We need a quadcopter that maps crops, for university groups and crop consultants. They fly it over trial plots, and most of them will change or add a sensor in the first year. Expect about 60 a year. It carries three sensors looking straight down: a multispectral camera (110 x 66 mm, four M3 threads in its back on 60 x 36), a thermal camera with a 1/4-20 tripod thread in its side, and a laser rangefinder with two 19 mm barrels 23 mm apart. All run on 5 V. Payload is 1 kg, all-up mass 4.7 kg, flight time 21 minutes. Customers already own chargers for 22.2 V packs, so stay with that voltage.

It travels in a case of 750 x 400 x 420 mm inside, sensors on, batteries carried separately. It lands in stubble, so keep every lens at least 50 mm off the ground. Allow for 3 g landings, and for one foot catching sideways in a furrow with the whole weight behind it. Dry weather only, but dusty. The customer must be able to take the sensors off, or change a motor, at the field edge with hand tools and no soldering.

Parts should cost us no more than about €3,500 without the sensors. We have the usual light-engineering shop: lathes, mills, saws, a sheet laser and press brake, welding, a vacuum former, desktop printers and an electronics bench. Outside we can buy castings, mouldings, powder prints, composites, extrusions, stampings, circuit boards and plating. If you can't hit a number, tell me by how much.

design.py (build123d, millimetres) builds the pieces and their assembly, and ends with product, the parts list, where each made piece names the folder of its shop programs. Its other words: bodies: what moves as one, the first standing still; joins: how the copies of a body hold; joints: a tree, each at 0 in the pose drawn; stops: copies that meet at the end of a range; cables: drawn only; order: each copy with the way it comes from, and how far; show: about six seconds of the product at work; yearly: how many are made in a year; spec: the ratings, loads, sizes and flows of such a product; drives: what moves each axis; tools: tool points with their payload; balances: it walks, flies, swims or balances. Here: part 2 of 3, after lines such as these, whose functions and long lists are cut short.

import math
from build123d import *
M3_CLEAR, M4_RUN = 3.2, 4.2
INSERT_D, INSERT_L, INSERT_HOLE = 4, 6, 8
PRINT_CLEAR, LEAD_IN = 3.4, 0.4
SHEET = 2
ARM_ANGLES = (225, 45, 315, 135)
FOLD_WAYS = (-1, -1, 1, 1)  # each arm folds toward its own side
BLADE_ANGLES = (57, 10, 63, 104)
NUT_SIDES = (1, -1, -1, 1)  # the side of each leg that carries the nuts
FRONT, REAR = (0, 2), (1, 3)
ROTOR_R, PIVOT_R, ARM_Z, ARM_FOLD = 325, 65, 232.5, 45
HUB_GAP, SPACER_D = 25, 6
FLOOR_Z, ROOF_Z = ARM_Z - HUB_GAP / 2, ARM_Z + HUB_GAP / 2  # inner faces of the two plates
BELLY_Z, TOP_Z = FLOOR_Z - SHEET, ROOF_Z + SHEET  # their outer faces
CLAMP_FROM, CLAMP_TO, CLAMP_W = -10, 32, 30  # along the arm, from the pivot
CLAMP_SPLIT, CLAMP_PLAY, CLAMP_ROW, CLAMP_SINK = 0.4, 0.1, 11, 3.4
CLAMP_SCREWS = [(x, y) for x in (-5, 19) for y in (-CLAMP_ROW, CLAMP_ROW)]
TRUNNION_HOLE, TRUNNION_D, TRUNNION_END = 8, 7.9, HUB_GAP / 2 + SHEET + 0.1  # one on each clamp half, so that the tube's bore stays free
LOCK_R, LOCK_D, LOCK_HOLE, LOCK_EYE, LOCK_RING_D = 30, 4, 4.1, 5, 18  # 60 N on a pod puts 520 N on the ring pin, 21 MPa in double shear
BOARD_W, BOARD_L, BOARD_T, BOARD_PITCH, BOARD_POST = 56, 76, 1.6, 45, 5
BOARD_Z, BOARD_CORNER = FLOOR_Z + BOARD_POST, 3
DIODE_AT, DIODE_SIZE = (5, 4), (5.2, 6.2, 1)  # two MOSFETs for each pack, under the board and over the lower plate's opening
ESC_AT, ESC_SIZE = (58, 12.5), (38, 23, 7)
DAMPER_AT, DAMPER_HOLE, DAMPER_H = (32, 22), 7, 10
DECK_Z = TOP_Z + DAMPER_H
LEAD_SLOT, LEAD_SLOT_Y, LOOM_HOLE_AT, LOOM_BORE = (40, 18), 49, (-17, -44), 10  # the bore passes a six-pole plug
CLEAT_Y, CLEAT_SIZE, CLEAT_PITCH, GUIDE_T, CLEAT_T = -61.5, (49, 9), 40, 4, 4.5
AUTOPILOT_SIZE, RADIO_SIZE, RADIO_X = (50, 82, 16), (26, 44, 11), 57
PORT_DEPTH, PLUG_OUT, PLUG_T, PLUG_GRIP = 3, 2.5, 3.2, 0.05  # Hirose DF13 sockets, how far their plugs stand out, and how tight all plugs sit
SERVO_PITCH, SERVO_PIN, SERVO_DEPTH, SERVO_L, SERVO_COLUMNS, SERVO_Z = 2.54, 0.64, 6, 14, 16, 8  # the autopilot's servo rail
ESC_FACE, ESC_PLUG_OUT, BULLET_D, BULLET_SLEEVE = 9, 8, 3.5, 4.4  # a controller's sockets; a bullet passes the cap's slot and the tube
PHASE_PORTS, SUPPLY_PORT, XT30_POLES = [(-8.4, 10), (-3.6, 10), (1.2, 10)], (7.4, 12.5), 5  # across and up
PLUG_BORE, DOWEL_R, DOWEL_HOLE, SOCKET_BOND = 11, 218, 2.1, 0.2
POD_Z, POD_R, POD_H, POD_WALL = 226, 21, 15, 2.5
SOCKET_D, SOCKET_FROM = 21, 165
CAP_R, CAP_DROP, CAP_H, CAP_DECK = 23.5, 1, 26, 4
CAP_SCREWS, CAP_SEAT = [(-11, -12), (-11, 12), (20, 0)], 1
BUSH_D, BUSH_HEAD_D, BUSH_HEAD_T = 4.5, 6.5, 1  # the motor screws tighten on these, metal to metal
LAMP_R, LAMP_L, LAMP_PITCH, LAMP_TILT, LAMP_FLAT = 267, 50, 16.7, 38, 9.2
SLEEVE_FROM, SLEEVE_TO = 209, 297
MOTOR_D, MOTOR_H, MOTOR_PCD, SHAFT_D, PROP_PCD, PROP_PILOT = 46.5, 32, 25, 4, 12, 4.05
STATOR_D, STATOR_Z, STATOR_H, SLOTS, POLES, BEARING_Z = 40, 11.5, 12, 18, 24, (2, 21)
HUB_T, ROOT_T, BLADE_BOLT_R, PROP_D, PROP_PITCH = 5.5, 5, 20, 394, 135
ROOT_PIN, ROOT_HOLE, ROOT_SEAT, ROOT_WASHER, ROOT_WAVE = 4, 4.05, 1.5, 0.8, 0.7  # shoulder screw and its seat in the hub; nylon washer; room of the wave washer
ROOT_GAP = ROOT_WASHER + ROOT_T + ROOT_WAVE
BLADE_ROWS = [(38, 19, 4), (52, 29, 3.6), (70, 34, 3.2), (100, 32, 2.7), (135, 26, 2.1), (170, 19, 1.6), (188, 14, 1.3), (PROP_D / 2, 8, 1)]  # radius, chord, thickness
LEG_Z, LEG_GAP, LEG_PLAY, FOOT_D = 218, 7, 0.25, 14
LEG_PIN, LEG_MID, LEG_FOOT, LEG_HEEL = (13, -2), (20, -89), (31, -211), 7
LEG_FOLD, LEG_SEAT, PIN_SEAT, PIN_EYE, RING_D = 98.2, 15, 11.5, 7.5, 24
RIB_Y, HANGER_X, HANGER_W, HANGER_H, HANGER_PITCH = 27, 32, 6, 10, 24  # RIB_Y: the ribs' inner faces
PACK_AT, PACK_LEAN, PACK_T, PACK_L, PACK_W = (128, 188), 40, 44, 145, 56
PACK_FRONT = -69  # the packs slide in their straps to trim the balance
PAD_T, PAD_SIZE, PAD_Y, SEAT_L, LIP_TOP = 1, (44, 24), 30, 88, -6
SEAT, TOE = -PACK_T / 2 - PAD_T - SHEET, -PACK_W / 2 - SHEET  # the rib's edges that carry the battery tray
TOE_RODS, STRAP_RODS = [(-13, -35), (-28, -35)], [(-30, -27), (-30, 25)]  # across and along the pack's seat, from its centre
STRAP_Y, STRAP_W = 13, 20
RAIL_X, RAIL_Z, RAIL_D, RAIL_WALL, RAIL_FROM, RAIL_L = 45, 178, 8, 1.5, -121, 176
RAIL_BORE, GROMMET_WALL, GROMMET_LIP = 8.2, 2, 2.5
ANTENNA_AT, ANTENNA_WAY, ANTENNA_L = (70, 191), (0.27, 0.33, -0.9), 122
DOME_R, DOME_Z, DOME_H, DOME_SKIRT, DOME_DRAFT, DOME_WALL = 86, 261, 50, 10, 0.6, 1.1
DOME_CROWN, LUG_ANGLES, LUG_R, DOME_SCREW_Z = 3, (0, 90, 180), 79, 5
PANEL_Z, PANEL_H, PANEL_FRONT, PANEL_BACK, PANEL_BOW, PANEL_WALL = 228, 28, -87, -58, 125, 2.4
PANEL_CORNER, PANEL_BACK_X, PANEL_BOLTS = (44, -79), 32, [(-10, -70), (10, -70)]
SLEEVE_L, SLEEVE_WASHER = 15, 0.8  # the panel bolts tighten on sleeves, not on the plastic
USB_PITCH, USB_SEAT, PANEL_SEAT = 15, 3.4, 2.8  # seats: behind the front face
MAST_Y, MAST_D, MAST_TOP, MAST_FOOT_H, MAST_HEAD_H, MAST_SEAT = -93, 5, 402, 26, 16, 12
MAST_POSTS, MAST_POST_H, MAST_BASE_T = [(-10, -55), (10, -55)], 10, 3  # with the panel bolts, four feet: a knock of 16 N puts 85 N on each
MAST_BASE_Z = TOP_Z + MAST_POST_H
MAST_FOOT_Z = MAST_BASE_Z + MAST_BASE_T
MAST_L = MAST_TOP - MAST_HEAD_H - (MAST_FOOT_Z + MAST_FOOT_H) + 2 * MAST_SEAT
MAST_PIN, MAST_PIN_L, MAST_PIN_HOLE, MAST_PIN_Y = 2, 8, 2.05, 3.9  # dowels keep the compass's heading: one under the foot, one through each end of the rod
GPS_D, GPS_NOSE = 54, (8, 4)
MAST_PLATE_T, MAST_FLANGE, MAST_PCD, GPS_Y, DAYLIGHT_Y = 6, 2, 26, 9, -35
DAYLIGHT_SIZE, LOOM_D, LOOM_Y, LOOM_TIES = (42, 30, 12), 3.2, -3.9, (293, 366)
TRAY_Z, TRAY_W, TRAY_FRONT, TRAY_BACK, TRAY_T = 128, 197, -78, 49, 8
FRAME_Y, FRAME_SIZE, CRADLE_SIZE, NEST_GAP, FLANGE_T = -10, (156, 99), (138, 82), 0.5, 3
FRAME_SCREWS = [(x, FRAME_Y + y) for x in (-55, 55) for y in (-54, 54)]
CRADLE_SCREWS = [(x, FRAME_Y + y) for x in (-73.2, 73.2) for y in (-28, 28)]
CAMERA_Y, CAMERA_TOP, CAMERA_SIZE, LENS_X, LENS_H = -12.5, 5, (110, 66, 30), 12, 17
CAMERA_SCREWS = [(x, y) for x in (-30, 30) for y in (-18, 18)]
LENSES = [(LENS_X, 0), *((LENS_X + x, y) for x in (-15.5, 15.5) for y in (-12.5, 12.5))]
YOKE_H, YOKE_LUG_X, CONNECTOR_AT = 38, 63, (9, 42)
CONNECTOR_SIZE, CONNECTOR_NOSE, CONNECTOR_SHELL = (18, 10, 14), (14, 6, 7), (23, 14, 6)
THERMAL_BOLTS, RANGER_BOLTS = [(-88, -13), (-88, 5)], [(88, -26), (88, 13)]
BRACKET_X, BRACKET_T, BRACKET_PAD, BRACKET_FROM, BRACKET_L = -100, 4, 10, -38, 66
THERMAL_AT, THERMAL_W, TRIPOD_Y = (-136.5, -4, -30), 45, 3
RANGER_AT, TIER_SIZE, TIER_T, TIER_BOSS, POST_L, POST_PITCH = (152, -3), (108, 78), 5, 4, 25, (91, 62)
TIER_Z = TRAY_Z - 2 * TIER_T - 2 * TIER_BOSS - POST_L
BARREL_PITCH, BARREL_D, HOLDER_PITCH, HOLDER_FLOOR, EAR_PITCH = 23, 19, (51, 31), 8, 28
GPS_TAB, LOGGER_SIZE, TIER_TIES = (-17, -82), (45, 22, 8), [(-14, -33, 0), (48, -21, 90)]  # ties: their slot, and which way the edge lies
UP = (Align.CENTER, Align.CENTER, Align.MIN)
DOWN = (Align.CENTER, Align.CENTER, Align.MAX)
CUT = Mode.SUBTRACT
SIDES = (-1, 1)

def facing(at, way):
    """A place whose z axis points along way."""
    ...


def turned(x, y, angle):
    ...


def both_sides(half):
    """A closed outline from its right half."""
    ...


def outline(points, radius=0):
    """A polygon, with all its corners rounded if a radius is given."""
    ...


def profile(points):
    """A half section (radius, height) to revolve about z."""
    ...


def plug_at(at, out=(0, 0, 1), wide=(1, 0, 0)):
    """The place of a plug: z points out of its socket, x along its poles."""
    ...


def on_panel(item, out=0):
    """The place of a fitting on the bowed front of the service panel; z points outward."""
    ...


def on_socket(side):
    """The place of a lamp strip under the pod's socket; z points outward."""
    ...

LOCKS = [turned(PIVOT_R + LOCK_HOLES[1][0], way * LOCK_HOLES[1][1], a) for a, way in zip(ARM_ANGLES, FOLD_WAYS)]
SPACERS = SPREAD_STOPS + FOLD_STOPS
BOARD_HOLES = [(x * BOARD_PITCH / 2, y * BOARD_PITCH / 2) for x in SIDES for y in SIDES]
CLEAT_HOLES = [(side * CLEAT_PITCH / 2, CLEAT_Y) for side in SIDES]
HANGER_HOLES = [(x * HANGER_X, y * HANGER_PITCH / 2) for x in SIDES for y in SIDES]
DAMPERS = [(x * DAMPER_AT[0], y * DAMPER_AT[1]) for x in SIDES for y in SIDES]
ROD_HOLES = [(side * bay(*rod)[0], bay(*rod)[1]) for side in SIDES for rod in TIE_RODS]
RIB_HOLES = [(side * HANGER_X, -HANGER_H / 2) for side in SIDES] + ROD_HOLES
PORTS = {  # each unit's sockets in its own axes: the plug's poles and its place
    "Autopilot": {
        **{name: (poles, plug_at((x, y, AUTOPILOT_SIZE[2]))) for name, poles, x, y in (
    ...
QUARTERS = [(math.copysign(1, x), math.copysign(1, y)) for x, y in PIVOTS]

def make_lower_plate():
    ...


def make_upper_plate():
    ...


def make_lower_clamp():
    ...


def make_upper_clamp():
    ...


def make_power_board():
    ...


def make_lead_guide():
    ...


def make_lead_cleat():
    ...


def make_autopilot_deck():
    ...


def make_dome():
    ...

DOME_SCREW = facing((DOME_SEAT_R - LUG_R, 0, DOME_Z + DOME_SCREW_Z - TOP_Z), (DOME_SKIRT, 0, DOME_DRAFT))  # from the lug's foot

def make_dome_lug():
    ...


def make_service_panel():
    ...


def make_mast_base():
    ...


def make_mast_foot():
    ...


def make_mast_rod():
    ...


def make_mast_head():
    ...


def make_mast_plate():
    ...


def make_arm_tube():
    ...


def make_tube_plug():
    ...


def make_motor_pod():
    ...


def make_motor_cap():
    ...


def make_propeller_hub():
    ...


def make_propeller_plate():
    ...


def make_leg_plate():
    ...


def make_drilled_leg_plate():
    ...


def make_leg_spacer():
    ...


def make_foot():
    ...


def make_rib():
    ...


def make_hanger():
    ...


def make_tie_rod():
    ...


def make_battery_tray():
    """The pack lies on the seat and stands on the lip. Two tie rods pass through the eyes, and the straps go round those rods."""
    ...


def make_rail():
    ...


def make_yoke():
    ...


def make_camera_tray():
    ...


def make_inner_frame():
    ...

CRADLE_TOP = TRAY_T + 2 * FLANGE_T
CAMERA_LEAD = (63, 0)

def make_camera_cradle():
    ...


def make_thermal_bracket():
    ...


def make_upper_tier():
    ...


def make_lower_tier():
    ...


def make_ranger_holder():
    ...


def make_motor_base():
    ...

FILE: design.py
def make_stator():
    with BuildPart() as stator:
        with BuildSketch(Plane.XY.offset(STATOR_Z)):
            Circle(STATOR_D / 2)
            Circle(STATOR_D / 2 - 1, mode=CUT)
            with PolarLocations(STATOR_D / 2, SLOTS, 180 / SLOTS):
                Rectangle(3, 1.4, mode=CUT)
            with PolarLocations(15, SLOTS):
                Rectangle(9, 1.8)
            Circle(11.5)
            Circle(8, mode=CUT)
        extrude(amount=STATOR_H)
    return stator.part


def make_windings():
    with BuildPart() as coils:
        with BuildSketch(Plane.XY.offset(STATOR_Z - 2)):
            with PolarLocations(0, SLOTS):
                add(outline([(11.6, -1.8), (18.6, -3), (18.6, 3), (11.6, 1.8)]))
        extrude(amount=STATOR_H + 4)
        with Locations((0, 0, STATOR_Z)):
            with PolarLocations(15, SLOTS):
                Box(9, 1.8, STATOR_H, align=UP, mode=CUT)
        revolve(profile([(11, STATOR_Z - 3), (13.5, STATOR_Z - 3), (13.5, STATOR_Z - 1.5), (11, STATOR_Z - 1.5)]), Axis.Z)  # links between the coils
    return coils.part


def make_ring(bore, outside, height, z=0):
    with BuildPart() as ring:
        with BuildSketch(Plane.XY.offset(z)):
            Circle(outside / 2)
            Circle(bore / 2, mode=CUT)
        extrude(amount=height)
    return ring.part


def make_motor_bell():
    r = MOTOR_D / 2
    with BuildPart() as bell:
        revolve(profile([(SHAFT_D / 2, 25.05), (3, 25.05), (3, 26), (9.5, 26), (9.5, 29), (21, 26.6), (21, 24), (r, 24), (r, 27), (21, 29), (10, 31.2), (10, MOTOR_H), (SHAFT_D / 2, MOTOR_H)]), Axis.Z)
        with BuildSketch(Plane.XY.offset(25)):
            with PolarLocations(0, 6, 30):
                add(outline([(11.5, -3), (19.5, -7), (19.5, 7), (11.5, 3)], 1.5))
        extrude(amount=MOTOR_H, mode=CUT)
        with GridLocations(PROP_PCD, 0, 2, 1):
            Hole(3 / 2)
    return bell.part


def make_magnets():
    with BuildPart() as magnets:  # bonded in a ring
        with BuildSketch(Plane.XY.offset(STATOR_Z)):
            Circle(MOTOR_D / 2 - 1)
            Circle(STATOR_D / 2 + 0.3, mode=CUT)
            with PolarLocations(STATOR_D / 2, POLES):
                Rectangle(3.4, 1, mode=CUT)
        extrude(amount=STATOR_H)
    return magnets.part


def make_motor_shaft():
    r, clip = SHAFT_D / 2, BEARING_Z[0] - 0.05
    with BuildPart() as shaft:
        revolve(profile([(0, 0.3), (r, 0.3), (r, clip - 0.6), (1.6, clip - 0.6), (1.6, clip), (r, clip), (r, MOTOR_H + 4.5), (r - 0.5, MOTOR_H + 5), (0, MOTOR_H + 5)]), Axis.Z)
    return shaft.part


def make_motor_clip():
    with BuildPart() as clip:
        add(make_ring(3.2, 7, 0.6, BEARING_Z[0] - 0.65))
        with Locations((3, 0, 0)):
            Box(6, 2.6, 6, mode=CUT)
    return clip.part


def aerofoil(radius, chord, thick, angle, camber=0.04):
    """A blade section whose leading edge looks toward +y."""
    stations = [(1, 0.07), (0.7, 0.32), (0.35, 0.5), (0.1, 0.37)]
    around = [*stations, (0, 0), *((s, -h) for s, h in reversed(stations))]
    points = [turned(chord * (0.4 - s), thick * h + camber * chord * (4 * s * (1 - s) - 0.7), angle) for s, h in around]
    with BuildSketch(Plane.YZ.offset(radius - BLADE_BOLT_R)) as section:
        with BuildLine():
            Spline(*points)
            Line(points[-1], points[0])
        make_face()
    return section.sketch


def make_blade_ccw():
    """It swings straight by itself. At full speed it pulls 560 N on the 4 mm shoulder, which hub and plate both carry: at most 145 MPa in bending."""
    twist = lambda radius: min(math.degrees(math.atan(PROP_PITCH / (2 * math.pi * radius))), radius - 26)
    with BuildPart() as blade:
        loft([aerofoil(27, 10, 4, 0, 0), *(aerofoil(r, chord, thick, twist(r)) for r, chord, thick in BLADE_ROWS)])
        with BuildSketch():
            with Locations((2.5, 0)):
                SlotOverall(19, 14)
        extrude(amount=ROOT_T / 2, both=True)
        Hole(ROOT_HOLE / 2)
    return blade.part


def make_blade_cw():
    with BuildPart() as blade:
        add(make_blade_ccw())
        mirror(about=Plane.XZ, mode=Mode.REPLACE)
    return blade.part


# ---------------------------------------------------------------- bought: fittings


def make_lamp_strip():
    with BuildPart() as strip:
        Box(LAMP_L, 8, 0.3, align=UP)
        with GridLocations(LAMP_PITCH, 0, 3, 1):
            Box(3.5, 2.8, 1.1, align=UP)
        with GridLocations(LAMP_PITCH, 0, 2, 1):
            Box(1.6, 3, 0.8, align=UP)
    return strip.part


def make_detent_pin(d, grip, eye):
    r, stem = d / 2, d / 2 + 0.4
    with BuildPart() as pin:
        revolve(profile([(0, -grip - 4), (r - 0.5, -grip - 4), (r, -grip - 3.4), (r, 0), (r + 0.9, 0), (r + 0.9, 1.5), (stem, 2), (stem, eye + 1.6), (stem - 0.5, eye + 2.2), (0, eye + 2.2)]), Axis.Z)
        with Locations((0, r - 0.65, -grip - 0.7)):
            Sphere(0.7)  # the sprung ball is drawn pressed in, as it passes the hole
        with Locations(facing((0, 0, eye), (1, 0, 0))):
            Hole(1.25)
    return pin.part


def make_pull_ring(d):
    with BuildPart() as ring:
        Torus(d / 2, 0.85)
    return ring.part


def make_root_screw():
    """A shoulder screw; the origin is the shoulder's end, which seats in the hub."""
    r, shoulder, tip = ROOT_PIN / 2, ROOT_SEAT + ROOT_GAP + SHEET, ROOT_SEAT - HUB_T
    with BuildPart() as screw:
        revolve(profile([(0, tip), (1.2, tip), (1.5, tip + 0.3), (1.5, 0), (r, 0), (r, shoulder), (3, shoulder), (3, shoulder + 2.7), (2.7, shoulder + 3), (0, shoulder + 3)]), Axis.Z)
        with BuildSketch(Plane.XY.offset(shoulder + 3)):
            RegularPolygon(1, 6, major_radius=False)
        extrude(amount=-1.8, mode=CUT)
    return screw.part


def make_wave_washer():
    """Its 17 N give the blade 24 N mm of drag: that holds its weight (10 N mm), and lets it straighten within 0.3 degrees in hover."""
    r, t = 4.5, 0.2
    with BuildPart() as washer:
        with BuildSketch(Plane.XZ):
            with BuildLine():
                for z in (0, t):
                    ThreePointArc((-r, ROOT_WAVE - t + z), (0, z), (r, ROOT_WAVE - t + z))
                for side in SIDES:
                    Line((side * r, ROOT_WAVE - t), (side * r, ROOT_WAVE))
            make_face()
        extrude(amount=r + 1, both=True)
        Cylinder(r, 4 * ROOT_WAVE, rotation=(0, 0, 90), mode=Mode.INTERSECT)
        Hole(M4_RUN / 2)
    return washer.part


def make_motor_bush():
    with BuildPart() as bush:
        Cylinder(BUSH_D / 2, CAP_DECK, align=UP)
        chamfer(bush.edges().sort_by(Axis.Z)[-1], 0.2)
        Cylinder(BUSH_HEAD_D / 2, BUSH_HEAD_T, align=DOWN)
        Hole(M3_CLEAR / 2)
    return bush.part


HEXAGON_STANDOFF_MALE_M = 3  # both threads, major diameter
HEXAGON_STANDOFF_MALE_PITCH = 0.5  # thread pitch
HEXAGON_STANDOFF_MALE_L = 5  # length of the hexagon, the height that it gives
HEXAGON_STANDOFF_MALE_STUD = 6  # stud length
HEXAGON_STANDOFF_MALE_AF = 5.5  # width across flats
HEXAGON_STANDOFF_MALE_DEPTH = 3.5  # female thread depth


def make_hexagon_standoff_male_standoff():
    up, down = (Align.CENTER, Align.CENTER, Align.MIN), (Align.CENTER, Align.CENTER, Align.MAX)
    with BuildPart() as standoff:
        Cylinder(0.59 * HEXAGON_STANDOFF_MALE_AF, HEXAGON_STANDOFF_MALE_L, align=up)
        chamfer(standoff.edges().filter_by(GeomType.CIRCLE), 0.08 * HEXAGON_STANDOFF_MALE_AF)  # turned ends, which cut the hexagon's corners
        with BuildSketch():
            RegularPolygon(HEXAGON_STANDOFF_MALE_AF / 2, 6, major_radius=False, rotation=30)
        extrude(amount=HEXAGON_STANDOFF_MALE_L, mode=Mode.INTERSECT)
        with Locations((0, 0, HEXAGON_STANDOFF_MALE_L)):
            Cylinder(HEXAGON_STANDOFF_MALE_M / 2, HEXAGON_STANDOFF_MALE_DEPTH, align=down, mode=Mode.SUBTRACT)  # female thread, at its major diameter
        Cylinder(HEXAGON_STANDOFF_MALE_M / 2 - 0.65 * HEXAGON_STANDOFF_MALE_PITCH, 1.5 * HEXAGON_STANDOFF_MALE_PITCH, align=down)  # undercut
        with Locations((0, 0, -1.5 * HEXAGON_STANDOFF_MALE_PITCH)):
            Cylinder(HEXAGON_STANDOFF_MALE_M / 2, HEXAGON_STANDOFF_MALE_STUD - 1.5 * HEXAGON_STANDOFF_MALE_PITCH, align=down)  # stud
        chamfer(standoff.edges().group_by(Axis.Z)[0], 0.6 * HEXAGON_STANDOFF_MALE_PITCH)
    return standoff.part


def make_tripod_screw():
    with BuildPart() as screw:
        revolve(profile([(0, -19), (2.6, -19), (3.175, -18.4), (3.175, 0), (8, 0), (8, 2.4), (7.4, 3), (0, 3)]), Axis.Z)
        with BuildSketch(Plane.XY.offset(3)):
            SlotOverall(14, 2.5)
        extrude(amount=3)
    return screw.part


def make_grommet(bore):
    r, lip = bore / 2, GROMMET_LIP
    neck, rim = r + GROMMET_WALL, r + 2 * GROMMET_WALL
    with BuildPart() as grommet:
        revolve(profile([(r, -lip), (rim - 1, -lip), (rim, -1), (rim, 0), (neck, 0), (neck, SHEET), (rim, SHEET), (rim, SHEET + 1), (rim - 1, SHEET + lip), (r, SHEET + lip)]), Axis.Z)
    return grommet.part


def make_damper():
    """A bellows with a wall of 0.7: 0.43 N/mm in 40 Shore A. Four carry 66 g at 26 Hz, and pass a sixth of the rotors' 70 Hz."""
    neck, h = DAMPER_HOLE / 2, DAMPER_H / 2
    inside, barb = [(5.8, 0.8), (5, 2), (3.2, 2.9), (2, 4)], [(2, h + SHEET + 1.5), (4.2, h + SHEET + 1.5), (4.8, h + SHEET), (neck, h + SHEET), (neck, h)]
    half = [*inside, *barb, (5, h), (5, 4.2), (neck, 4.2), (neck, 3.5), (5.5, 2.5), (6.5, 1)]
    with BuildPart() as damper:
        revolve(profile([*half, *((r, -z) for r, z in reversed(half))]), Axis.Z)
    return damper.part


def make_post():
    with BuildPart() as post:
        Cylinder(3.5, POST_L, align=UP)
        chamfer(post.edges().filter_by(GeomType.CIRCLE), 0.3)
        Cylinder(3 / 2, 5.5, align=DOWN)
        with Locations((0, 0, POST_L)):
            Hole(3 / 2, 9)
    return post.part


def make_strap():
    """It goes round the pack, the tray and both tie rods under the tray."""
    low, high = STRAP_RODS[0][0] - SPACER_D / 2, LIP_TOP + SPACER_D / 2
    with BuildPart() as strap:
        with BuildSketch(Plane.XZ):
            for grow, mode in ((1, Mode.ADD), (0, CUT)):
                RectangleRounded(PACK_T + 2 * grow, PACK_W + 2 * grow, 5 + grow, mode=mode)
                with Locations(((low + high) / 2, (TOE + PACK_W / 2) / 2)):
                    RectangleRounded(high - low + 2 * grow, PACK_W / 2 - TOE + 2 * grow, SPACER_D / 2 + grow, mode=mode)
        extrude(amount=STRAP_W / 2, both=True)
    return strap.part


def make_pack_pad():
    with BuildPart() as pad:
        with BuildSketch():
            RectangleRounded(*PAD_SIZE, 3)
        extrude(amount=PAD_T)
    return pad.part


def make_buckle():
    with BuildPart() as buckle:
        with BuildSketch(Plane.XZ):
            with Locations((12, -PACK_W / 2 - 5)):
                RectangleRounded(24, 8, 3)
                with GridLocations(11, 0, 2, 1):
                    SlotOverall(7, 3, mode=CUT)
        extrude(amount=STRAP_W / 2 + 2, both=True)
    return buckle.part


def keyed_plan(width, height):
    """A plug's section, with two corners cut so that it goes in one way only."""
    w, h = width / 2, height / 2
    return outline(both_sides([(w, -h), (w, h - 1), (w - 1, h)]))


def signal_plan(poles, tight=0):
    """Hirose DF13, 1.25 pitch."""
    return keyed_plan(1.25 * poles + 1.65 - tight, PLUG_T - tight)


def make_signal_plug(poles):
    with BuildPart() as plug:
        extrude(Plane.XY.offset(-PORT_DEPTH) * signal_plan(poles), PORT_DEPTH + PLUG_OUT)
        chamfer(plug.edges().group_by(Axis.Z)[0], 0.3)
    return plug.part


def make_servo_plug():
    with BuildPart() as plug:
        with BuildSketch(Plane.XY.offset(-SERVO_DEPTH)):
            Rectangle(3 * SERVO_PITCH, SERVO_PITCH - 0.1)
        extrude(amount=SERVO_L)
        with BuildSketch(Plane.XY.offset(-SERVO_DEPTH)):
            with GridLocations(SERVO_PITCH, 0, 3, 1):
                Rectangle(SERVO_PIN - PLUG_GRIP, SERVO_PIN - PLUG_GRIP)
        extrude(amount=SERVO_DEPTH + 0.5, mode=CUT)
    return plug.part


def make_motor_plug():
    with BuildPart() as plug:
        Cylinder(BULLET_D / 2, 6, align=DOWN)
        chamfer(plug.edges().sort_by(Axis.Z)[0], 0.3)
        with Locations((0, 0, -1)):  # four sprung leaves, drawn as they sit in the socket
            Cylinder(BULLET_D / 2 - 0.4, 5, align=DOWN, mode=CUT)
            for angle in (0, 90):
                Box(BULLET_D + 1, 0.4, 5, rotation=(0, 0, angle), align=DOWN, mode=CUT)
        Cylinder(BULLET_SLEEVE / 2, ESC_PLUG_OUT, align=UP)
    return plug.part


def make_controller_plug():
    with BuildPart() as plug:  # XT30
        extrude(keyed_plan(8.8, 4), -6)
        chamfer(plug.edges().group_by(Axis.Z)[0], 0.3)
        extrude(keyed_plan(10.2, 5.2), ESC_PLUG_OUT)
    return plug.part


ESC_PHASES, ESC_SUPPLY = [plug_at((ESC_FACE, *at), (-1, 0, 0), (0, 0, 1)) for at in PHASE_PORTS], plug_at((ESC_FACE, *SUPPLY_PORT), (-1, 0, 0), (0, 0, 1))


def make_speed_controller():
    with BuildPart() as controller:
        add(make_case(*ESC_SIZE, 2, 1.5))
        with Locations((ESC_FACE + 4, 0, ESC_SIZE[2] - 2)):
            Box(8, ESC_SIZE[1] - 0.6, 8, align=UP)
        with Locations((ESC_FACE + 4, *SUPPLY_PORT)):
            Box(8, 6, 11)
        with Locations(*ESC_PHASES):
            Hole(BULLET_D / 2, 6.5)
        extrude(ESC_SUPPLY * keyed_plan(8.8 - PLUG_GRIP, 4 - PLUG_GRIP), -6.5, mode=CUT)
    return controller.part


def make_line_coupling(width, height, length):
    """A mated plug and socket in a lead, along z."""
    with BuildPart() as coupling:
        extrude(keyed_plan(width, height), length / 2)
        extrude(keyed_plan(width - 1, height - 0.6), -length / 2)
    return coupling.part


def make_loom_tie():
    with BuildPart() as tie:
        with BuildSketch():
            for grow, mode in ((0.8, Mode.ADD), (0, CUT)):
                Circle(MAST_D / 2 + grow, mode=mode)
                with Locations((0, LOOM_Y + 0.8)):
                    RectangleRounded(2 * (LOOM_D + grow), LOOM_D + 1.6 + 2 * grow, LOOM_D / 2 + grow, mode=mode)
            with Locations((LOOM_D + 2.3, LOOM_Y + 0.8)):
                RectangleRounded(4, 4, 0.6)
        extrude(amount=1.25, both=True)
    return tie.part


def make_case(width, length, height, radius, edge=0.8, ports=None):
    """The rounded case of a bought unit, standing on z = 0, with its keyed sockets."""
    with BuildPart() as case:
        with BuildSketch():
            RectangleRounded(width, length, radius)
        extrude(amount=height)
        fillet(case.edges().group_by(Axis.Z)[-1], edge)
        for plan in socket_plans(ports):
            extrude(plan, -PORT_DEPTH, mode=CUT)
    return case.part


def socket_plans(name):
    return [place * signal_plan(poles, PLUG_GRIP) for poles, place in PORTS.get(name, {}).values() if poles != "servo"]


def make_autopilot():
    with BuildPart() as autopilot:
        add(make_case(*AUTOPILOT_SIZE, 4, 2, "Autopilot"))
        with BuildSketch(Plane.XZ.offset(-AUTOPILOT_SIZE[1] / 2)):
            with Locations((0, SERVO_Z)):
                Rectangle(SERVO_COLUMNS * SERVO_PITCH + 0.5, 3 * SERVO_PITCH + 0.5)
                with GridLocations(SERVO_PITCH, SERVO_PITCH, SERVO_COLUMNS, 3):
                    Rectangle(SERVO_PIN, SERVO_PIN, mode=CUT)
        extrude(amount=SERVO_DEPTH, mode=CUT)
    return autopilot.part


# ---------------------------------------------------------------- bought: electrics and sensors


def make_battery():
    with BuildPart() as pack:
        with BuildSketch(Plane.XZ.offset(-PACK_FRONT)):
            RectangleRounded(PACK_T, PACK_W, 5)
        extrude(amount=-PACK_L)
        fillet(pack.edges().filter_by(Plane.XZ), 3)
    return pack.part


XT60_POLES = 7.2  # minus lies on the chamfered side, +x


def xt60_plan(inset):
    w, h = 7.8 - inset, 4.1 - inset
    return outline([(-w, -h), (w - 2.4, -h), (w, 2.4 - h), (w, h - 2.4), (w - 2.4, h), (-w, h)])


def make_battery_plug():
    with BuildPart() as plug:
        extrude(xt60_plan(0), -9)
        extrude(xt60_plan(1), 7.5)
    return plug.part


def make_battery_socket():
    with BuildPart() as socket:
        extrude(xt60_plan(0), 16)
        extrude(xt60_plan(1), 8, mode=CUT)
    return socket.part


def make_balance_plug():
    with BuildPart() as plug:
        Box(20, 5, 8, align=UP)
        with Locations((0, 0, 8)):
            with GridLocations(2.5, 0, 7, 1):
                Box(1.4, 2, 6, mode=CUT)
    return plug.part


def make_lead_tag():
    with BuildPart() as tag:
        with BuildSketch():
            Circle(2.7)
            with Locations((11, 0)):
                Rectangle(20, 0.6)
            Circle(2.3, mode=CUT)
        extrude(amount=7, both=True)
    return tag.part


def make_cable_tie():
    with BuildPart() as tie:
        with BuildSketch(Plane.YZ):
            RectangleRounded(7.4, 12, 1.2)
            Rectangle(5.4, 10, mode=CUT)
            with Locations((-3, -7)):
                RectangleRounded(5, 4, 0.6)
        extrude(amount=1.25, both=True)
    return tie.part


def make_satellite_receiver():
    with BuildPart() as puck:
        Cylinder(GPS_D / 2, 14, align=UP)
        fillet(puck.edges().sort_by(Axis.Z)[-1], 7)
        with Locations((0, GPS_D / 2, 0)):
            Box(GPS_NOSE[0], 2 * GPS_NOSE[1], 6, align=UP)
    return puck.part


def make_button():
    with BuildPart() as button:
        revolve(profile([(0, -9), (3.5, -9), (3.5, 0), (4.6, 0), (4.6, 1.6), (3.5, 2), (3.5, 4), (2.5, 4), (2.5, 7.5), (2, 8), (0, 8)]), Axis.Z)
    return button.part


def make_status_lamp():
    with BuildPart() as lamp:
        Cylinder(1.5, 5.2, align=UP)
        fillet(lamp.edges().sort_by(Axis.Z)[-1], 1.4)
        Cylinder(1.9, 1, align=UP)
        Box(3, 0.5, 4, align=DOWN)
    return lamp.part


def make_usb_socket():
    with BuildPart() as socket:
        Box(18.4, 7, 3, align=DOWN)
        Box(10, 7, 7, align=DOWN)
        Box(9, 4, 3.2, align=UP)
        Box(6.9, 1.85, 7, mode=CUT)  # USB micro-B
        with GridLocations(USB_PITCH, 0, 2, 1):
            Hole(2 / 2)
    return socket.part


def make_antenna_socket():
    with BuildPart() as socket:
        with BuildSketch():
            RegularPolygon(4, 6, major_radius=False)
        extrude(amount=-2.5)
        Cylinder(2, 9, align=DOWN)
        Cylinder(6.35 / 2, 11, align=UP)
    return socket.part


def make_antenna():
    knee = (0, 16, 0)
    with BuildPart() as antenna:
        with Locations(facing(knee, ANTENNA_WAY)):
            Cone(4.2, 3.4, ANTENNA_L + 3, align=UP)
        fillet(antenna.edges().filter_by(GeomType.CIRCLE).sort_by(Axis.Z)[0], 3)
        with Locations(knee):
            Sphere(4.8)
        with Locations(facing((0, 0, 0), (0, 1, 0))):
            Cylinder(4.5, knee[1], align=UP)
            Cylinder(6.35 / 2, 8, align=UP, mode=CUT)
    return antenna.part


def make_payload_connector():
    """The socket on the payload, wired at its back to the sensors."""
    with BuildPart() as connector:
        with BuildSketch():
            RectangleRounded(*CONNECTOR_SIZE[:2], 2)
        extrude(amount=-CONNECTOR_SIZE[2])
        extrude(keyed_plan(*(size - PLUG_GRIP for size in CONNECTOR_NOSE[:2])), -CONNECTOR_NOSE[2] - 0.5, mode=CUT)
    return connector.part


def make_payload_plug():
    """The airframe's half, whose leads leave upward; it is all that ties the payload's wiring to the aircraft."""
    with BuildPart() as plug:
        extrude(keyed_plan(*CONNECTOR_NOSE[:2]), -CONNECTOR_NOSE[2])
        chamfer(plug.edges().group_by(Axis.Z)[0], LEAD_IN)
        with BuildSketch():
            RectangleRounded(*CONNECTOR_SHELL[:2], 5)
        extrude(amount=CONNECTOR_SHELL[2])
        with BuildSketch(Plane.XY.offset(CONNECTOR_SHELL[2])):
            SlotOverall(14, 5)
        extrude(amount=-1.5, mode=CUT)
    return plug.part


def make_multispectral_camera():
    width, length, height = CAMERA_SIZE
    with BuildPart() as camera:
        with BuildSketch():
            RectangleRounded(width, length, 3.5)
        extrude(amount=-height)
        fillet(camera.edges().group_by(Axis.Z)[0], 1.5)
        with BuildSketch(Plane.XY.offset(-height)) as boss:
            with Locations(*LENSES[1:]):
                Circle(9.5)
            with Locations(LENSES[0]):
                Rectangle(41, 30)
            fillet([v for v in boss.vertices() if abs(abs(v.Y) - 15) < 0.01 or abs(abs(v.X - LENS_X) - 20.5) < 0.01], 4)
        extrude(amount=-LENS_H)
        fillet(camera.edges().group_by(Axis.Z)[0], 1)
        with Locations(*((x, y, -height - LENS_H) for x, y in LENSES)):
            Cylinder(6.6, 2, align=UP, mode=CUT)
        with Locations((0, 0, -height)):
            with GridLocations(96, 55, 2, 2):
                Cylinder(3, 2.5, align=UP, mode=CUT)  # wells of the case screws
            with Locations((-32, 27)):
                Cylinder(1, 1, align=UP, mode=CUT)  # status lamp
        with BuildSketch(Plane.XY.offset(-11)):  # seam of the case
            RectangleRounded(width + 1, length + 1, 4)
            RectangleRounded(width - 0.8, length - 0.8, 3.1, mode=CUT)
        extrude(amount=-0.5, mode=CUT)
        with Locations(facing((1, -length / 2, -9), (0, -1, 0))):
            Hole(1.2, 0.6)  # light pipe
        with Locations((-width / 2, -14, -17), (-width / 2, 15, -17), (width / 2, CAMERA_LEAD[1] - CAMERA_Y, -17)):
            Box(7, 22, 14)  # card door and sockets
        for plan in socket_plans("Multispectral camera"):
            extrude(plan, -PORT_DEPTH, mode=CUT)
        with Locations(*CAMERA_SCREWS):
            Hole(3 / 2, 8)
    return camera.part


def make_disc(diameter, height):
    with BuildPart() as disc:
        Cylinder(diameter / 2, height, align=UP)
    return disc.part


def make_thermal_camera():
    with BuildPart() as camera:
        Box(THERMAL_W, 42, 30, align=(Align.CENTER, Align.CENTER, Align.CENTER))
        chamfer(camera.edges().filter_by(Axis.Z), 5)
        revolve(profile([(0, -15), (14.5, -15), (14.5, -21), (12, -22), (12, -27), (13.5, -28), (13.5, -37), (11.5, -37), (7, -33), (0, -33)]), Axis.Z)
        with Locations(facing((THERMAL_W / 2, TRIPOD_Y, 0), (1, 0, 0))):
            Hole(6.35 / 2, 7)
        with Locations(*(facing((side * 12, -21, 10), (0, -1, 0)) for side in SIDES)):
            Hole(1, 3)
        with Locations((0, -21, 5)):
            Box(THERMAL_W, 1, 0.6, mode=CUT)  # seam of the rear cover
        with Locations((8, -21, -3)):
            Box(16, 5, 8, mode=CUT)  # recess of the shutter
        with Locations((12, -19.5, -1)):
            Box(5, 3, 4)
    return camera.part


def make_rangefinder():
    with BuildPart() as ranger:
        add(make_case(48, 20, 14, 3))
        with BuildSketch():
            SlotCenterToCenter(EAR_PITCH - 2, 8, rotation=90)
        extrude(amount=3)
        with GridLocations(0, EAR_PITCH, 1, 2):
            Hole(M3_CLEAR / 2)
        with GridLocations(BARREL_PITCH, 0, 2, 1):
            Cylinder(BARREL_D / 2, 25, align=DOWN)
        chamfer(ranger.edges().group_by(Axis.Z)[0], 0.6)
        with Locations((0, 0, -25)):
            with GridLocations(BARREL_PITCH, 0, 2, 1):
                Cone(8, 6, 2.5, align=UP, mode=CUT)
    return ranger.part


def make_camera_gps():
    with BuildPart() as module:
        add(make_case(36, 20, 3, 2, 0.5))
        Box(22, 14, 6, align=UP)
        with Locations((0, 0, 6)):
            add(make_case(27, 20, 11, 2))
    return module.part


# ---------------------------------------------------------------- standard fasteners


def make_screw(d, length, head_d, head_h, key, dome=0.3):
    with BuildPart() as screw:
        tip = 0.12 * d
        revolve(profile([(0, -length), (d / 2 - tip, -length), (d / 2, tip - length), (d / 2, 0), (head_d / 2, 0), (head_d / 2, head_h), (0, head_h)]), Axis.Z)
        fillet(screw.edges().filter_by(GeomType.CIRCLE).sort_by(Axis.Z)[-1], dome)
        with BuildSketch(Plane.XY.offset(head_h)):
            RegularPolygon(key / 2, 6, major_radius=False)
        extrude(amount=-0.55 * head_h, mode=CUT)
    return screw.part


def make_cap_screw(d, length):
    """ISO 4762."""
    head_d, key = {2: (3.8, 1.5), 3: (5.5, 2.5), 4: (7, 3)}[d]
    return make_screw(d, length, head_d, d, key)


def make_button_screw(d, length):
    """ISO 7380."""
    return make_screw(d, length, 1.9 * d, 0.55 * d, d / 2 + 0.5, 0.46 * d)


def make_tapping_screw(d, length):
    with BuildPart() as screw:
        revolve(profile([(0, -length), (0.1 * d, -length), (d / 2, 0.8 * d - length), (d / 2, 0), (0.95 * d, 0), (0.95 * d, 0.48 * d), (0.62 * d, 0.83 * d), (0, 0.83 * d)]), Axis.Z)
        with Locations((0, 0, 0.83 * d)):
            for angle in (0, 90):
                Box(d, 0.2 * d, 0.9 * d, rotation=(0, 0, angle), mode=CUT)
    return screw.part


def make_nut(d, flats, height, collar=0):
    with BuildPart() as nut:
        with BuildSketch():
            RegularPolygon(flats / 2, 6, major_radius=False)
        extrude(amount=height)
        if collar:
            with Locations((0, 0, height)):
                Cone(0.47 * flats, 0.4 * flats, collar, align=UP)
        Hole(d / 2)
    return nut.part


# ---------------------------------------------------------------- places
OVER = Rot(180, 0, 0)
TO_X, TO_FRONT, TO_BACK = Rot(0, 90, 0), Rot(90, 0, 0), Rot(-90, 0, 0)  # where each turns the z axis
ROOTS = [Rot(0, 0, a) * Pos(PIVOT_R, 0, ARM_Z) for a in ARM_ANGLES]

CONTROLLERS = [Pos(x * ESC_AT[0], y * ESC_AT[1], FLOOR_Z) * Rot(0, 0, 90 - 90 * x) for x, y in QUARTERS]
PODS = [Rot(0, 0, a) * Pos(ROTOR_R, 0, POD_Z) for a in ARM_ANGLES]
STRIPS = [on_socket(side) * Rot(0, 0, 90 - 90 * side) for side in SIDES]  # on a pod; they lie head to tail, so that their link joins plus to plus
MOTORS = [pod * Pos(0, 0, CAP_H) for pod in PODS]
ROTORS = [motor * Rot(0, 0, blade - a) for motor, blade, a in zip(MOTORS, BLADE_ANGLES, ARM_ANGLES)]
BLADE_SEATS = [rotor * Rot(0, 0, a) * Pos(BLADE_BOLT_R, 0, MOTOR_H + HUB_T) for rotor in ROTORS for a in (0, 120, 240)]
BLADES = [seat * Pos(0, 0, ROOT_WASHER + ROOT_T / 2) for seat in BLADE_SEATS]
MOTOR_SEATS = [motor * Rot(0, 0, a) * Pos(MOTOR_PCD / 2, 0, -CAP_DECK) for motor in MOTORS for a in range(0, 360, 90)]
TRUNNIONS = [root * turn * Pos(0, 0, TRUNNION_END) for root in ROOTS for turn in (OVER, Pos())]
LOCK_PINS = [Pos(*at, TOP_Z) * Rot(0, 0, a - 60 * way - 90) for at, a, way in zip(LOCKS, ARM_ANGLES, FOLD_WAYS)]  # each ring lies over its arm
LEGS = [pod * Pos(0, 0, LEG_Z - POD_Z) * TO_FRONT for pod in PODS]  # x outward, y up, z along the pivot
PINS = [leg * Pos(*LEG_PIN, -PIN_SEAT) * OVER for leg in LEGS]
LEG_BOLTS = [leg * Pos(*hole) * Rot(90 + 90 * side, 0, 0) for leg, side in zip(LEGS, NUT_SIDES) for hole in (LEG_MID, LEG_FOOT)]  # z toward the nut
LEG_HALF, PIVOT_WASHER_T, DRILLED_LEG = LEG_GAP / 2 + SHEET, 1, 2
LEG_PLATES = [[leg * Pos(0, 0, z) for z in (-LEG_HALF, LEG_GAP / 2)] for leg in LEGS]
RIBS = [Pos(0, -RIB_Y, BELLY_Z) * TO_FRONT, Rot(0, 0, 180) * Pos(0, -RIB_Y, BELLY_Z) * TO_FRONT]
PACKS = [Pos(side * PACK_AT[0], 0, PACK_AT[1]) * Rot(0, -side * PACK_LEAN, 0) for side in SIDES]
BAYS = [Rot(0, 0, 180) * PACKS[1], PACKS[1]]
PLUGS = [Location(Plane((-52, -133, 170), (0, 1, 0), (1, 0, -0.1))), Location(Plane((66, -127, 151), (0, -1, 0), (-1, 0, -0.6)))]
BALANCERS = [Location(Plane((-122, -94, 207), (1, 0, 0), (0, -0.2, 1))), Location(Plane((118, -84, 192), (1, 0, 0.8), (-0.8, 0, 1)))]
TAGS = [Location(Plane((-103, -134, 180), (0, 0, 1), (1, 0, 0))), Location(Plane((116, -135, 167), (0, 0, 1), (1, 0, 0)))]
PANEL, TRAY = Pos(0, 0, PANEL_Z), Pos(0, 0, TRAY_Z)
MAST_BASE, MAST_HEAD = Pos(0, MAST_Y, MAST_BASE_Z), Pos(0, MAST_Y, MAST_TOP)
MAST_ROD = Pos(0, MAST_Y, MAST_FOOT_Z + MAST_FOOT_H - MAST_SEAT)
MAST_PINS = [MAST_BASE * Pos(0, MAST_PIN_Y, 0), *(MAST_ROD * Pos(0, -MAST_PIN_L / 2, z) * TO_BACK for z in (MAST_SEAT / 2, MAST_L - MAST_SEAT / 2))]
SLEEVE_Z = ROOF_Z - SLEEVE_L
LUGS = [Rot(0, 0, a) * Pos(LUG_R, 0, TOP_Z) for a in LUG_ANGLES]
ANTENNA = Pos(ANTENNA_AT[0], RIB_Y, ANTENNA_AT[1])
THERMAL, UPPER_TIER, LOWER_TIER = TRAY * Pos(*THERMAL_AT), Pos(*RANGER_AT, TRAY_Z), Pos(*RANGER_AT, TIER_Z)
CAMERA = TRAY * Pos(0, CAMERA_Y, CAMERA_TOP)
POSTS = [Pos(x * POST_PITCH[0] / 2, y * POST_PITCH[1] / 2, 0) for x in SIDES for y in SIDES]
UNITS = {
    "Autopilot": Pos(0, 0, DECK_Z + SHEET), "Control receiver": Pos(-RADIO_X, 0, TOP_Z), "Telemetry radio": Pos(RADIO_X, 0, TOP_Z),
    "Daylight sensor": MAST_HEAD * Pos(3, DAYLIGHT_Y, MAST_PLATE_T), "Range logger": UPPER_TIER * Pos(-8, 5, 0), "Multispectral camera": CAMERA}
SOCKETS = {kind: [(name, UNITS[name] * place) for name, ports in PORTS.items() for poles, place in ports.values() if poles == kind] for kind in (6, 4, 3, 2, "servo")}
CONNECTOR = TRAY * Pos(CONNECTOR_AT[0], TRAY_FRONT, CONNECTOR_AT[1]) * TO_FRONT
COUPLING_L, CAMERA_COUPLING, THERMAL_COUPLING = 22, Location(Plane((42, -77, 143), (0, 1, 0), (1, 0, -0.15))), Location(Plane((-17, -88, 180), (1, 0, 0.2), (-0.2, 0, 1)))
RAIL_SCREWS = [Pos(0, TRAY_FRONT + 6, RAIL_Z) * Rot(0, side * 90, 0) for side in SIDES]

if __name__ == "__main__":
    m3 = {length: make_cap_screw(3, length) for length in (8, 10, 16, 18, 20, 35, 40)}
    button_m3 = {length: make_button_screw(3, length) for length in (5, 6, 8, 14, 16, 18, 20)}
    lock_nut, button_m4, pivot_washer = make_nut(3, 5.5, 2.4, 1.6), make_button_screw(4, 10), make_ring(4.3, 12, PIVOT_WASHER_T)
    tapping, small_tapping, long_tapping = make_tapping_screw(2.9, 9.5), make_tapping_screw(2.2, 6.5), make_tapping_screw(2.2, 9.5)
    insert, spacer, board_post = make_ring(3, INSERT_D, -INSERT_L), make_ring(3, SPACER_D, HUB_GAP), make_hexagon_standoff_male_standoff()
    tube, plug, lower_clamp, upper_clamp = make_arm_tube(), make_tube_plug(), make_lower_clamp(), make_upper_clamp()
    lock_pin, lock_ring = make_detent_pin(LOCK_D, TOP_Z - BELLY_Z + 0.3, LOCK_EYE), make_pull_ring(LOCK_RING_D)
    pod, cap, dowel, bush = make_motor_pod(), make_motor_cap(), make_disc(2, 20), make_motor_bush()
    strip, sleeve = make_lamp_strip(), make_ring(SOCKET_D, SOCKET_D + 1, SLEEVE_TO - SLEEVE_FROM)
    base, stator, windings, bearing = make_motor_base(), make_stator(), make_windings(), make_ring(SHAFT_D + 0.04, 11, 4)
    bell, flux_ring, magnets = make_motor_bell(), make_ring(MOTOR_D - 2, MOTOR_D, STATOR_H + 1, STATOR_Z - 0.5), make_magnets()
    shaft, clip, prop_hub, prop_plate = make_motor_shaft(), make_motor_clip(), make_propeller_hub(), make_propeller_plate()
    blade_ccw, blade_cw, root_screw = make_blade_ccw(), make_blade_cw(), make_root_screw()
    root_washer, wave_washer = make_ring(4.3, 9, ROOT_WASHER), make_wave_washer()
    leg_plate, drilled_leg_plate, leg_spacer, foot = make_leg_plate(), make_drilled_leg_plate(), make_leg_spacer(), make_foot()
    pin, pull_ring = make_detent_pin(3, 2 * PIN_SEAT + 0.3, PIN_EYE), make_pull_ring(RING_D)
    rib, hanger, tie_rod, battery_tray, rail, grommet = make_rib(), make_hanger(), make_tie_rod(), make_battery_tray(), make_rail(), make_grommet(RAIL_D)
    battery, pad, strap, buckle, tag = make_battery(), make_pack_pad(), make_strap(), make_buckle(), make_lead_tag()
    battery_plug, battery_socket, balance_plug = make_battery_plug(), make_battery_socket(), make_balance_plug()
    controller, damper, lug, post = make_speed_controller(), make_damper(), make_dome_lug(), make_post()
    signal_plugs, servo_plug = {poles: make_signal_plug(poles) for poles in (2, 3, 4, 6)}, make_servo_plug()
    motor_plug, controller_plug, loom_tie, cable_tie = make_motor_plug(), make_controller_plug(), make_loom_tie(), make_cable_tie()
    panel_sleeve, panel_washer, mast_pin = make_ring(M3_CLEAR, SPACER_D, SLEEVE_L), make_ring(M3_CLEAR, 9, SLEEVE_WASHER), make_disc(MAST_PIN, MAST_PIN_L)
    mast_spacer, mast_post = make_ring(M3_CLEAR, SPACER_D, MAST_POST_H), make_ring(3, SPACER_D, MAST_POST_H)
    lens, case_screw, usb_screw = make_disc(13.2, 1.2), make_ring(1.5, 5.6, 1.5), make_cap_screw(2, 6)
    pack_diode = make_case(*DIODE_SIZE, 0.2, 0.1)

    assembly = Compound(children=[
        Pos(0, 0, BELLY_Z) * make_lower_plate(),  # Lower plate-1
        Pos(0, 0, ROOF_Z) * make_upper_plate(),  # Upper plate-1
        *[Pos(*at, FLOOR_Z) * spacer for at in SPACERS],  # Hub spacer
        *[Pos(*at, BELLY_Z) * OVER * button_m3[8] for at in SPACERS],  # Lower spacer screw
        *[Pos(*at, TOP_Z) * button_m3[8] for at in SPACERS],  # Upper spacer screw
        *[place * pivot_washer for place in TRUNNIONS],  # Arm pivot washer
        *[place * Pos(0, 0, PIVOT_WASHER_T) * button_m4 for place in TRUNNIONS],  # Arm pivot bolt
        *[place * lock_pin for place in LOCK_PINS],  # Arm lock pin
        *[place * Pos(0, LOCK_RING_D / 2, LOCK_EYE) * lock_ring for place in LOCK_PINS],  # Arm lock ring
        Pos(0, 0, BOARD_Z) * make_power_board(),  # Power board-1
        *[Pos(x * DIODE_AT[0], y * DIODE_AT[1], BOARD_Z) * OVER * pack_diode for x in SIDES for y in SIDES],  # Pack diode
        *[Pos(*at, BOARD_Z) * OVER * board_post for at in BOARD_HOLES],  # Board post
        *[Pos(*at, BELLY_Z) * OVER * button_m3[5] for at in BOARD_HOLES],  # Board screw
        *[Pos(*at, BOARD_Z + BOARD_T) * lock_nut for at in BOARD_HOLES],  # Board nut
        Pos(0, 0, BELLY_Z) * make_lead_guide(),  # Lead guide-1
        Pos(0, 0, BELLY_Z) * make_lead_cleat(),  # Lead cleat-1
        *[Pos(*at, BELLY_Z - GUIDE_T - CLEAT_T) * OVER * button_m3[16] for at in CLEAT_HOLES],  # Cleat screw
        *[Pos(*at, FLOOR_Z) * lock_nut for at in CLEAT_HOLES],  # Cleat nut
        Pos(*LOOM_HOLE_AT, ROOF_Z) * make_grommet(LOOM_BORE),  # Loom grommet-1
        *[place * controller for place in CONTROLLERS],  # Speed controller
        *[place * port * motor_plug for place in CONTROLLERS for port in ESC_PHASES],  # Phase plug
        *[place * ESC_SUPPLY * controller_plug for place in CONTROLLERS],  # Controller plug
        *[root * tube for root in ROOTS],  # Arm tube
        *[root * Pos(CLAMP_FROM, 0, 0) * TO_X * plug for root in ROOTS],  # Tube plug
        *[root * lower_clamp for root in ROOTS],  # Lower clamp
        *[root * OVER * upper_clamp for root in ROOTS],  # Upper clamp
        *[root * Pos(*at, HUB_GAP / 2 - CLAMP_PLAY - CLAMP_SINK) * m3[16] for root in ROOTS for at in CLAMP_SCREWS],  # Clamp screw
        *[PODS[k] * pod for k in FRONT],  # Black pod
        *[PODS[k] * pod for k in REAR],  # Red pod
        *[PODS[k] * cap for k in FRONT],  # Black motor cap
        *[PODS[k] * cap for k in REAR],  # Red motor cap
        *[root * Pos(DOWEL_R - PIVOT_R, 0, -10) * dowel for root in ROOTS],  # Pod dowel
        *[place * Pos(*at, POD_H) * OVER * insert for place in PODS for at in CAP_SCREWS],  # Cap insert
        *[place * Pos(*at, CAP_SEAT) * OVER * m3[20] for place in PODS for at in CAP_SCREWS],  # Cap screw
        *[PODS[k] * place * strip for k in FRONT for place in STRIPS],  # White lamp strip
        *[PODS[k] * place * strip for k in REAR for place in STRIPS],  # Red lamp strip
        *[root * Pos(SLEEVE_FROM - PIVOT_R, 0, 0) * TO_X * sleeve for root in ROOTS],  # Lamp sleeve
        *[motor * base for motor in MOTORS],  # Motor base
        *[motor * stator for motor in MOTORS],  # Motor stator
        *[motor * windings for motor in MOTORS],  # Motor windings
        *[motor * Pos(0, 0, z) * bearing for motor in MOTORS for z in BEARING_Z],  # Motor bearing
        *[place * bush for place in MOTOR_SEATS],  # Motor bush
        *[place * Pos(0, 0, -BUSH_HEAD_T) * OVER * m3[10] for place in MOTOR_SEATS],  # Motor screw
        *[rotor * bell for rotor in ROTORS],  # Motor bell
        *[rotor * flux_ring for rotor in ROTORS],  # Motor flux ring
        *[rotor * magnets for rotor in ROTORS],  # Motor magnets
        *[rotor * shaft for rotor in ROTORS],  # Motor shaft
        *[rotor * clip for rotor in ROTORS],  # Motor circlip
        *[rotor * Pos(0, 0, MOTOR_H) * prop_hub for rotor in ROTORS],  # Propeller hub
        *[rotor * Pos(0, 0, MOTOR_H + HUB_T + ROOT_GAP) * prop_plate for rotor in ROTORS],  # Propeller plate
        *[rotor * Pos(side * PROP_PCD / 2, 0, MOTOR_H + HUB_T + ROOT_GAP + SHEET) * button_m3[20] for rotor in ROTORS for side in SIDES],  # Propeller screw
        *[place * blade_ccw for place in BLADES[:6]],  # Anticlockwise propeller blade
        *[place * blade_cw for place in BLADES[6:]],  # Clockwise propeller blade
        *[place * root_washer for place in BLADE_SEATS],  # Root washer
        *[place * Pos(0, 0, ROOT_T / 2) * wave_washer for place in BLADES],  # Root wave washer
        *[place * Pos(0, 0, -ROOT_SEAT) * root_screw for place in BLADE_SEATS],  # Root screw
        *[place * leg_plate for k, pair in enumerate(LEG_PLATES) if k != DRILLED_LEG for place in pair],  # Leg plate
        *[place * drilled_leg_plate for place in LEG_PLATES[DRILLED_LEG]],  # Drilled leg plate
        *[leg * Pos(*LEG_MID, -LEG_GAP / 2) * leg_spacer for leg in LEGS],  # Leg spacer
        *[leg * Pos(*LEG_FOOT, -LEG_GAP / 2) * foot for leg in LEGS],  # Foot
        *[place * Pos(0, 0, -LEG_HALF) * OVER * button_m3[18] for place in LEG_BOLTS],  # Leg screw
        *[place * Pos(0, 0, LEG_HALF) * lock_nut for place in LEG_BOLTS],  # Leg nut
        *[leg * Pos(0, 0, -LEG_SEAT) * OVER * m3[35] for leg in LEGS],  # Leg pivot bolt
        *[leg * Pos(0, 0, LEG_SEAT) * Rot(0, 0, 30) * lock_nut for leg in LEGS],  # Leg pivot nut
        *[place * pin for place in PINS],  # Leg pin
        *[place * Pos(0, RING_D / 2, PIN_EYE) * pull_ring for place in PINS],  # Pull ring
        *[Pos(side * HANGER_X, 0, BELLY_Z - HANGER_H / 2) * hanger for side in SIDES],  # Hanger
        *[Pos(*at, FLOOR_Z) * button_m3[8] for at in HANGER_HOLES],  # Hanger screw
        *[place * rib for place in RIBS],  # Rib
        *[RIBS[0] * Pos(*at, -RIB_Y) * tie_rod for at in ROD_HOLES],  # Tie rod
        *[place * Pos(*at, SHEET) * m3[8] for place in RIBS for at in RIB_HOLES],  # Rib screw
        *[place * Pos(side * RAIL_X, RAIL_Z - BELLY_Z, 0) * grommet for place in RIBS for side in SIDES],  # Rail grommet
        *[Pos(side * RAIL_X, RAIL_FROM, RAIL_Z) * TO_BACK * rail for side in SIDES],  # Rail
        *[place * battery_tray for place in BAYS],  # Battery tray
        *[place * Pos(SEAT + SHEET, side * PAD_Y, 0) * TO_X * pad for place in BAYS for side in SIDES],  # Pack pad
        *[place * battery for place in PACKS],  # Battery
        *[place * Pos(0, side * STRAP_Y, 0) * strap for place in BAYS for side in SIDES],  # Strap
        *[place * Pos(0, side * STRAP_Y, 0) * buckle for place in BAYS for side in SIDES],  # Buckle
        *[place * battery_plug for place in PLUGS],  # Pack plug
        *[place * battery_socket for place in PLUGS],  # Supply plug
        *[place * balance_plug for place in BALANCERS],  # Balance plug
        *[place * tag for place in TAGS],  # Lead tag
        ANTENNA * TO_BACK * make_antenna_socket(),  # Antenna socket-1
        ANTENNA * Pos(0, SHEET, 0) * TO_BACK * make_nut(6.35, 8, 2),  # Antenna nut-1
        ANTENNA * Pos(0, SHEET + 2, 0) * make_antenna(),  # Antenna-1
        *[Pos(*at, TOP_Z + DAMPER_H / 2) * damper for at in DAMPERS],  # Damper
        Pos(0, 0, DECK_Z) * make_autopilot_deck(),  # Autopilot deck-1
        UNITS["Autopilot"] * make_autopilot(),  # Autopilot-1
        UNITS["Telemetry radio"] * make_case(*RADIO_SIZE, 3, ports="Telemetry radio"),  # Telemetry radio-1
        UNITS["Control receiver"] * make_case(*RADIO_SIZE, 2, ports="Control receiver"),  # Control receiver-1
        *[place * signal_plugs[6] for _, place in SOCKETS[6]],  # Signal plug
        *[place * signal_plugs[4] for _, place in SOCKETS[4]],  # Four-pole plug
        *[place * signal_plugs[3] for _, place in SOCKETS[3]],  # Three-pole plug
        *[place * signal_plugs[2] for _, place in SOCKETS[2]],  # Two-pole plug
        *[place * servo_plug for _, place in SOCKETS["servo"]],  # Servo plug
        *[place * lug for place in LUGS],  # Dome lug
        *[place * Pos(0, 0, -SHEET) * OVER * tapping for place in LUGS],  # Lug screw
        *[place * DOME_SCREW * Pos(0, 0, -DOME_WALL - 0.05) * insert for place in LUGS],  # Dome insert
        *[place * DOME_SCREW * Pos(0, 0, 0.04) * button_m3[8] for place in LUGS],  # Dome screw
        Pos(0, 0, DOME_Z) * make_dome(),  # Dome-1
        PANEL * make_service_panel(),  # Service panel-1
        *[Pos(*at, SLEEVE_Z) * panel_sleeve for at in PANEL_BOLTS],  # Panel sleeve
        *[Pos(*at, SLEEVE_Z) * OVER * panel_washer for at in PANEL_BOLTS],  # Panel washer
        *[Pos(*at, SLEEVE_Z - SLEEVE_WASHER) * OVER * m3[40] for at in PANEL_BOLTS],  # Panel bolt
        *[Pos(*at, TOP_Z) * mast_spacer for at in PANEL_BOLTS],  # Mast spacer
        *[Pos(*at, MAST_FOOT_Z) * lock_nut for at in PANEL_BOLTS],  # Panel nut
        *[Pos(*at, TOP_Z) * mast_post for at in MAST_POSTS],  # Mast post
        *[Pos(*at, ROOF_Z) * OVER * button_m3[6] for at in MAST_POSTS],  # Lower post screw
        *[Pos(*at, MAST_FOOT_Z) * button_m3[8] for at in MAST_POSTS],  # Upper post screw
        PANEL * on_panel("button", 0.8) * make_button(),  # Arming button-1
        PANEL * on_panel("button", -PANEL_SEAT) * OVER * make_nut(7, 9, 2),  # Button nut-1
        PANEL * on_panel("buzzer", -PANEL_SEAT) * OVER * make_disc(12, 5),  # Buzzer-1
        PANEL * on_panel("lamp", -PANEL_WALL - 1.02) * make_status_lamp(),  # Status lamp-1
        PANEL * on_panel("usb", -USB_SEAT) * make_usb_socket(),  # USB socket-1
        *[PANEL * on_panel("usb", -0.6) * Pos(side * USB_PITCH / 2, 0, 0) * usb_screw for side in SIDES],  # USB screw
        MAST_BASE * make_mast_base(),  # Mast base-1
        MAST_BASE * OVER * button_m4,  # Mast screw-1
        Pos(0, MAST_Y, MAST_FOOT_Z) * make_mast_foot(),  # Mast foot-1
        MAST_ROD * make_mast_rod(),  # Mast rod-1
        *[place * mast_pin for place in MAST_PINS],  # Mast dowel
        MAST_HEAD * OVER * make_mast_head(),  # Mast head-1
        MAST_HEAD * make_mast_plate(),  # Mast plate-1
        *[MAST_HEAD * Rot(0, 0, a) * Pos(MAST_PCD / 2, 0, -MAST_FLANGE) * OVER * small_tapping for a in (0, 120, 240)],  # Mast plate screw
        MAST_HEAD * Pos(0, GPS_Y, MAST_PLATE_T) * make_satellite_receiver(),  # Satellite receiver-1
        UNITS["Daylight sensor"] * make_case(*DAYLIGHT_SIZE, 3, 2, "Daylight sensor"),  # Daylight sensor-1
        *[Pos(0, MAST_Y, z) * loom_tie for z in LOOM_TIES],  # Loom tie
        CAMERA_COUPLING * make_line_coupling(6.5, 4.4, COUPLING_L),  # Camera lead plug-1
        THERMAL_COUPLING * make_line_coupling(10, 6, COUPLING_L),  # Thermal lead plug-1
        TRAY * make_yoke(),  # Yoke-1
        *[place * Pos(0, 0, YOKE_LUG_X) * insert for place in RAIL_SCREWS],  # Rail insert
        *[place * Pos(0, 0, RAIL_X + RAIL_D / 2 + 16) * m3[16] for place in RAIL_SCREWS],  # Rail screw
        *[TRAY * Pos(*at, TRAY_T) * OVER * insert for at in THERMAL_BOLTS + RANGER_BOLTS],  # Yoke insert
        CONNECTOR * make_payload_connector(),  # Payload connector-1
        CONNECTOR * make_payload_plug(),  # Payload plug-1
        TRAY * make_camera_tray(),  # Camera tray-1
        TRAY * make_inner_frame(),  # Inner frame-1
        TRAY * make_camera_cradle(),  # Camera cradle-1
        *[TRAY * Pos(*at, TRAY_T + FLANGE_T) * tapping for at in FRAME_SCREWS],  # Frame screw
        *[TRAY * Pos(*at, CRADLE_TOP) * tapping for at in CRADLE_SCREWS],  # Cradle screw
        CAMERA * make_multispectral_camera(),  # Multispectral camera-1
        *[CAMERA * Pos(*at, 0.8 - CAMERA_SIZE[2] - LENS_H) * lens for at in LENSES],  # Camera lens
        *[CAMERA * Pos(48 * x, 27.5 * y, 1 - CAMERA_SIZE[2]) * case_screw for x in SIDES for y in SIDES],  # Camera case fastener
        *[TRAY * Pos(x, CAMERA_Y + y, CRADLE_TOP) * button_m3[14] for x, y in CAMERA_SCREWS],  # Camera screw
        TRAY * Pos(*GPS_TAB, TRAY_T) * make_camera_gps(),  # Camera GPS-1
        TRAY * make_thermal_bracket(),  # Thermal bracket-1
        *[TRAY * Pos(*at, 1 - TIER_T) * OVER * m3[18] for at in THERMAL_BOLTS],  # Bracket bolt
        THERMAL * make_thermal_camera(),  # Thermal camera-1
        THERMAL * Pos(-4.5, 2, 15) * make_case(54, 46, 16, 1.5),  # Thermal recorder-1
        THERMAL * Pos(-25, -14, 31) * make_case(11, 7, 9, 2),  # Recorder plug-1
        THERMAL * Pos(BRACKET_X - THERMAL_AT[0], TRIPOD_Y, 0) * TO_X * make_tripod_screw(),  # Tripod screw-1
        UPPER_TIER * make_upper_tier(),  # Upper tier-1
        *[TRAY * Pos(*at, -TIER_T) * OVER * m3[20] for at in RANGER_BOLTS],  # Tier bolt
        UNITS["Range logger"] * make_case(*LOGGER_SIZE, 2, 0.6, "Range logger"),  # Range logger-1
        *[UPPER_TIER * Pos(x, y, -TIER_T) * Rot(0, 0, angle) * Pos(0, -3.3, 0) * cable_tie for x, y, angle in TIER_TIES],  # Cable tie
        LOWER_TIER * make_lower_tier(),  # Lower tier-1
        *[LOWER_TIER * at * Pos(0, 0, TIER_T + TIER_BOSS) * insert for at in POSTS],  # Tier insert
        *[LOWER_TIER * at * Pos(0, 0, TIER_T + TIER_BOSS) * post for at in POSTS],  # Tier post
        *[UPPER_TIER * at * button_m3[16] for at in POSTS],  # Post screw
        LOWER_TIER * Pos(0, 0, TIER_T) * make_ranger_holder(),  # Rangefinder holder-1
        *[LOWER_TIER * Pos(x * HOLDER_PITCH[0] / 2, y * HOLDER_PITCH[1] / 2, 0) * OVER * long_tapping for x in SIDES for y in SIDES],  # Holder screw
        LOWER_TIER * Pos(0, 0, TIER_T + HOLDER_FLOOR) * make_rangefinder(),  # Rangefinder-1
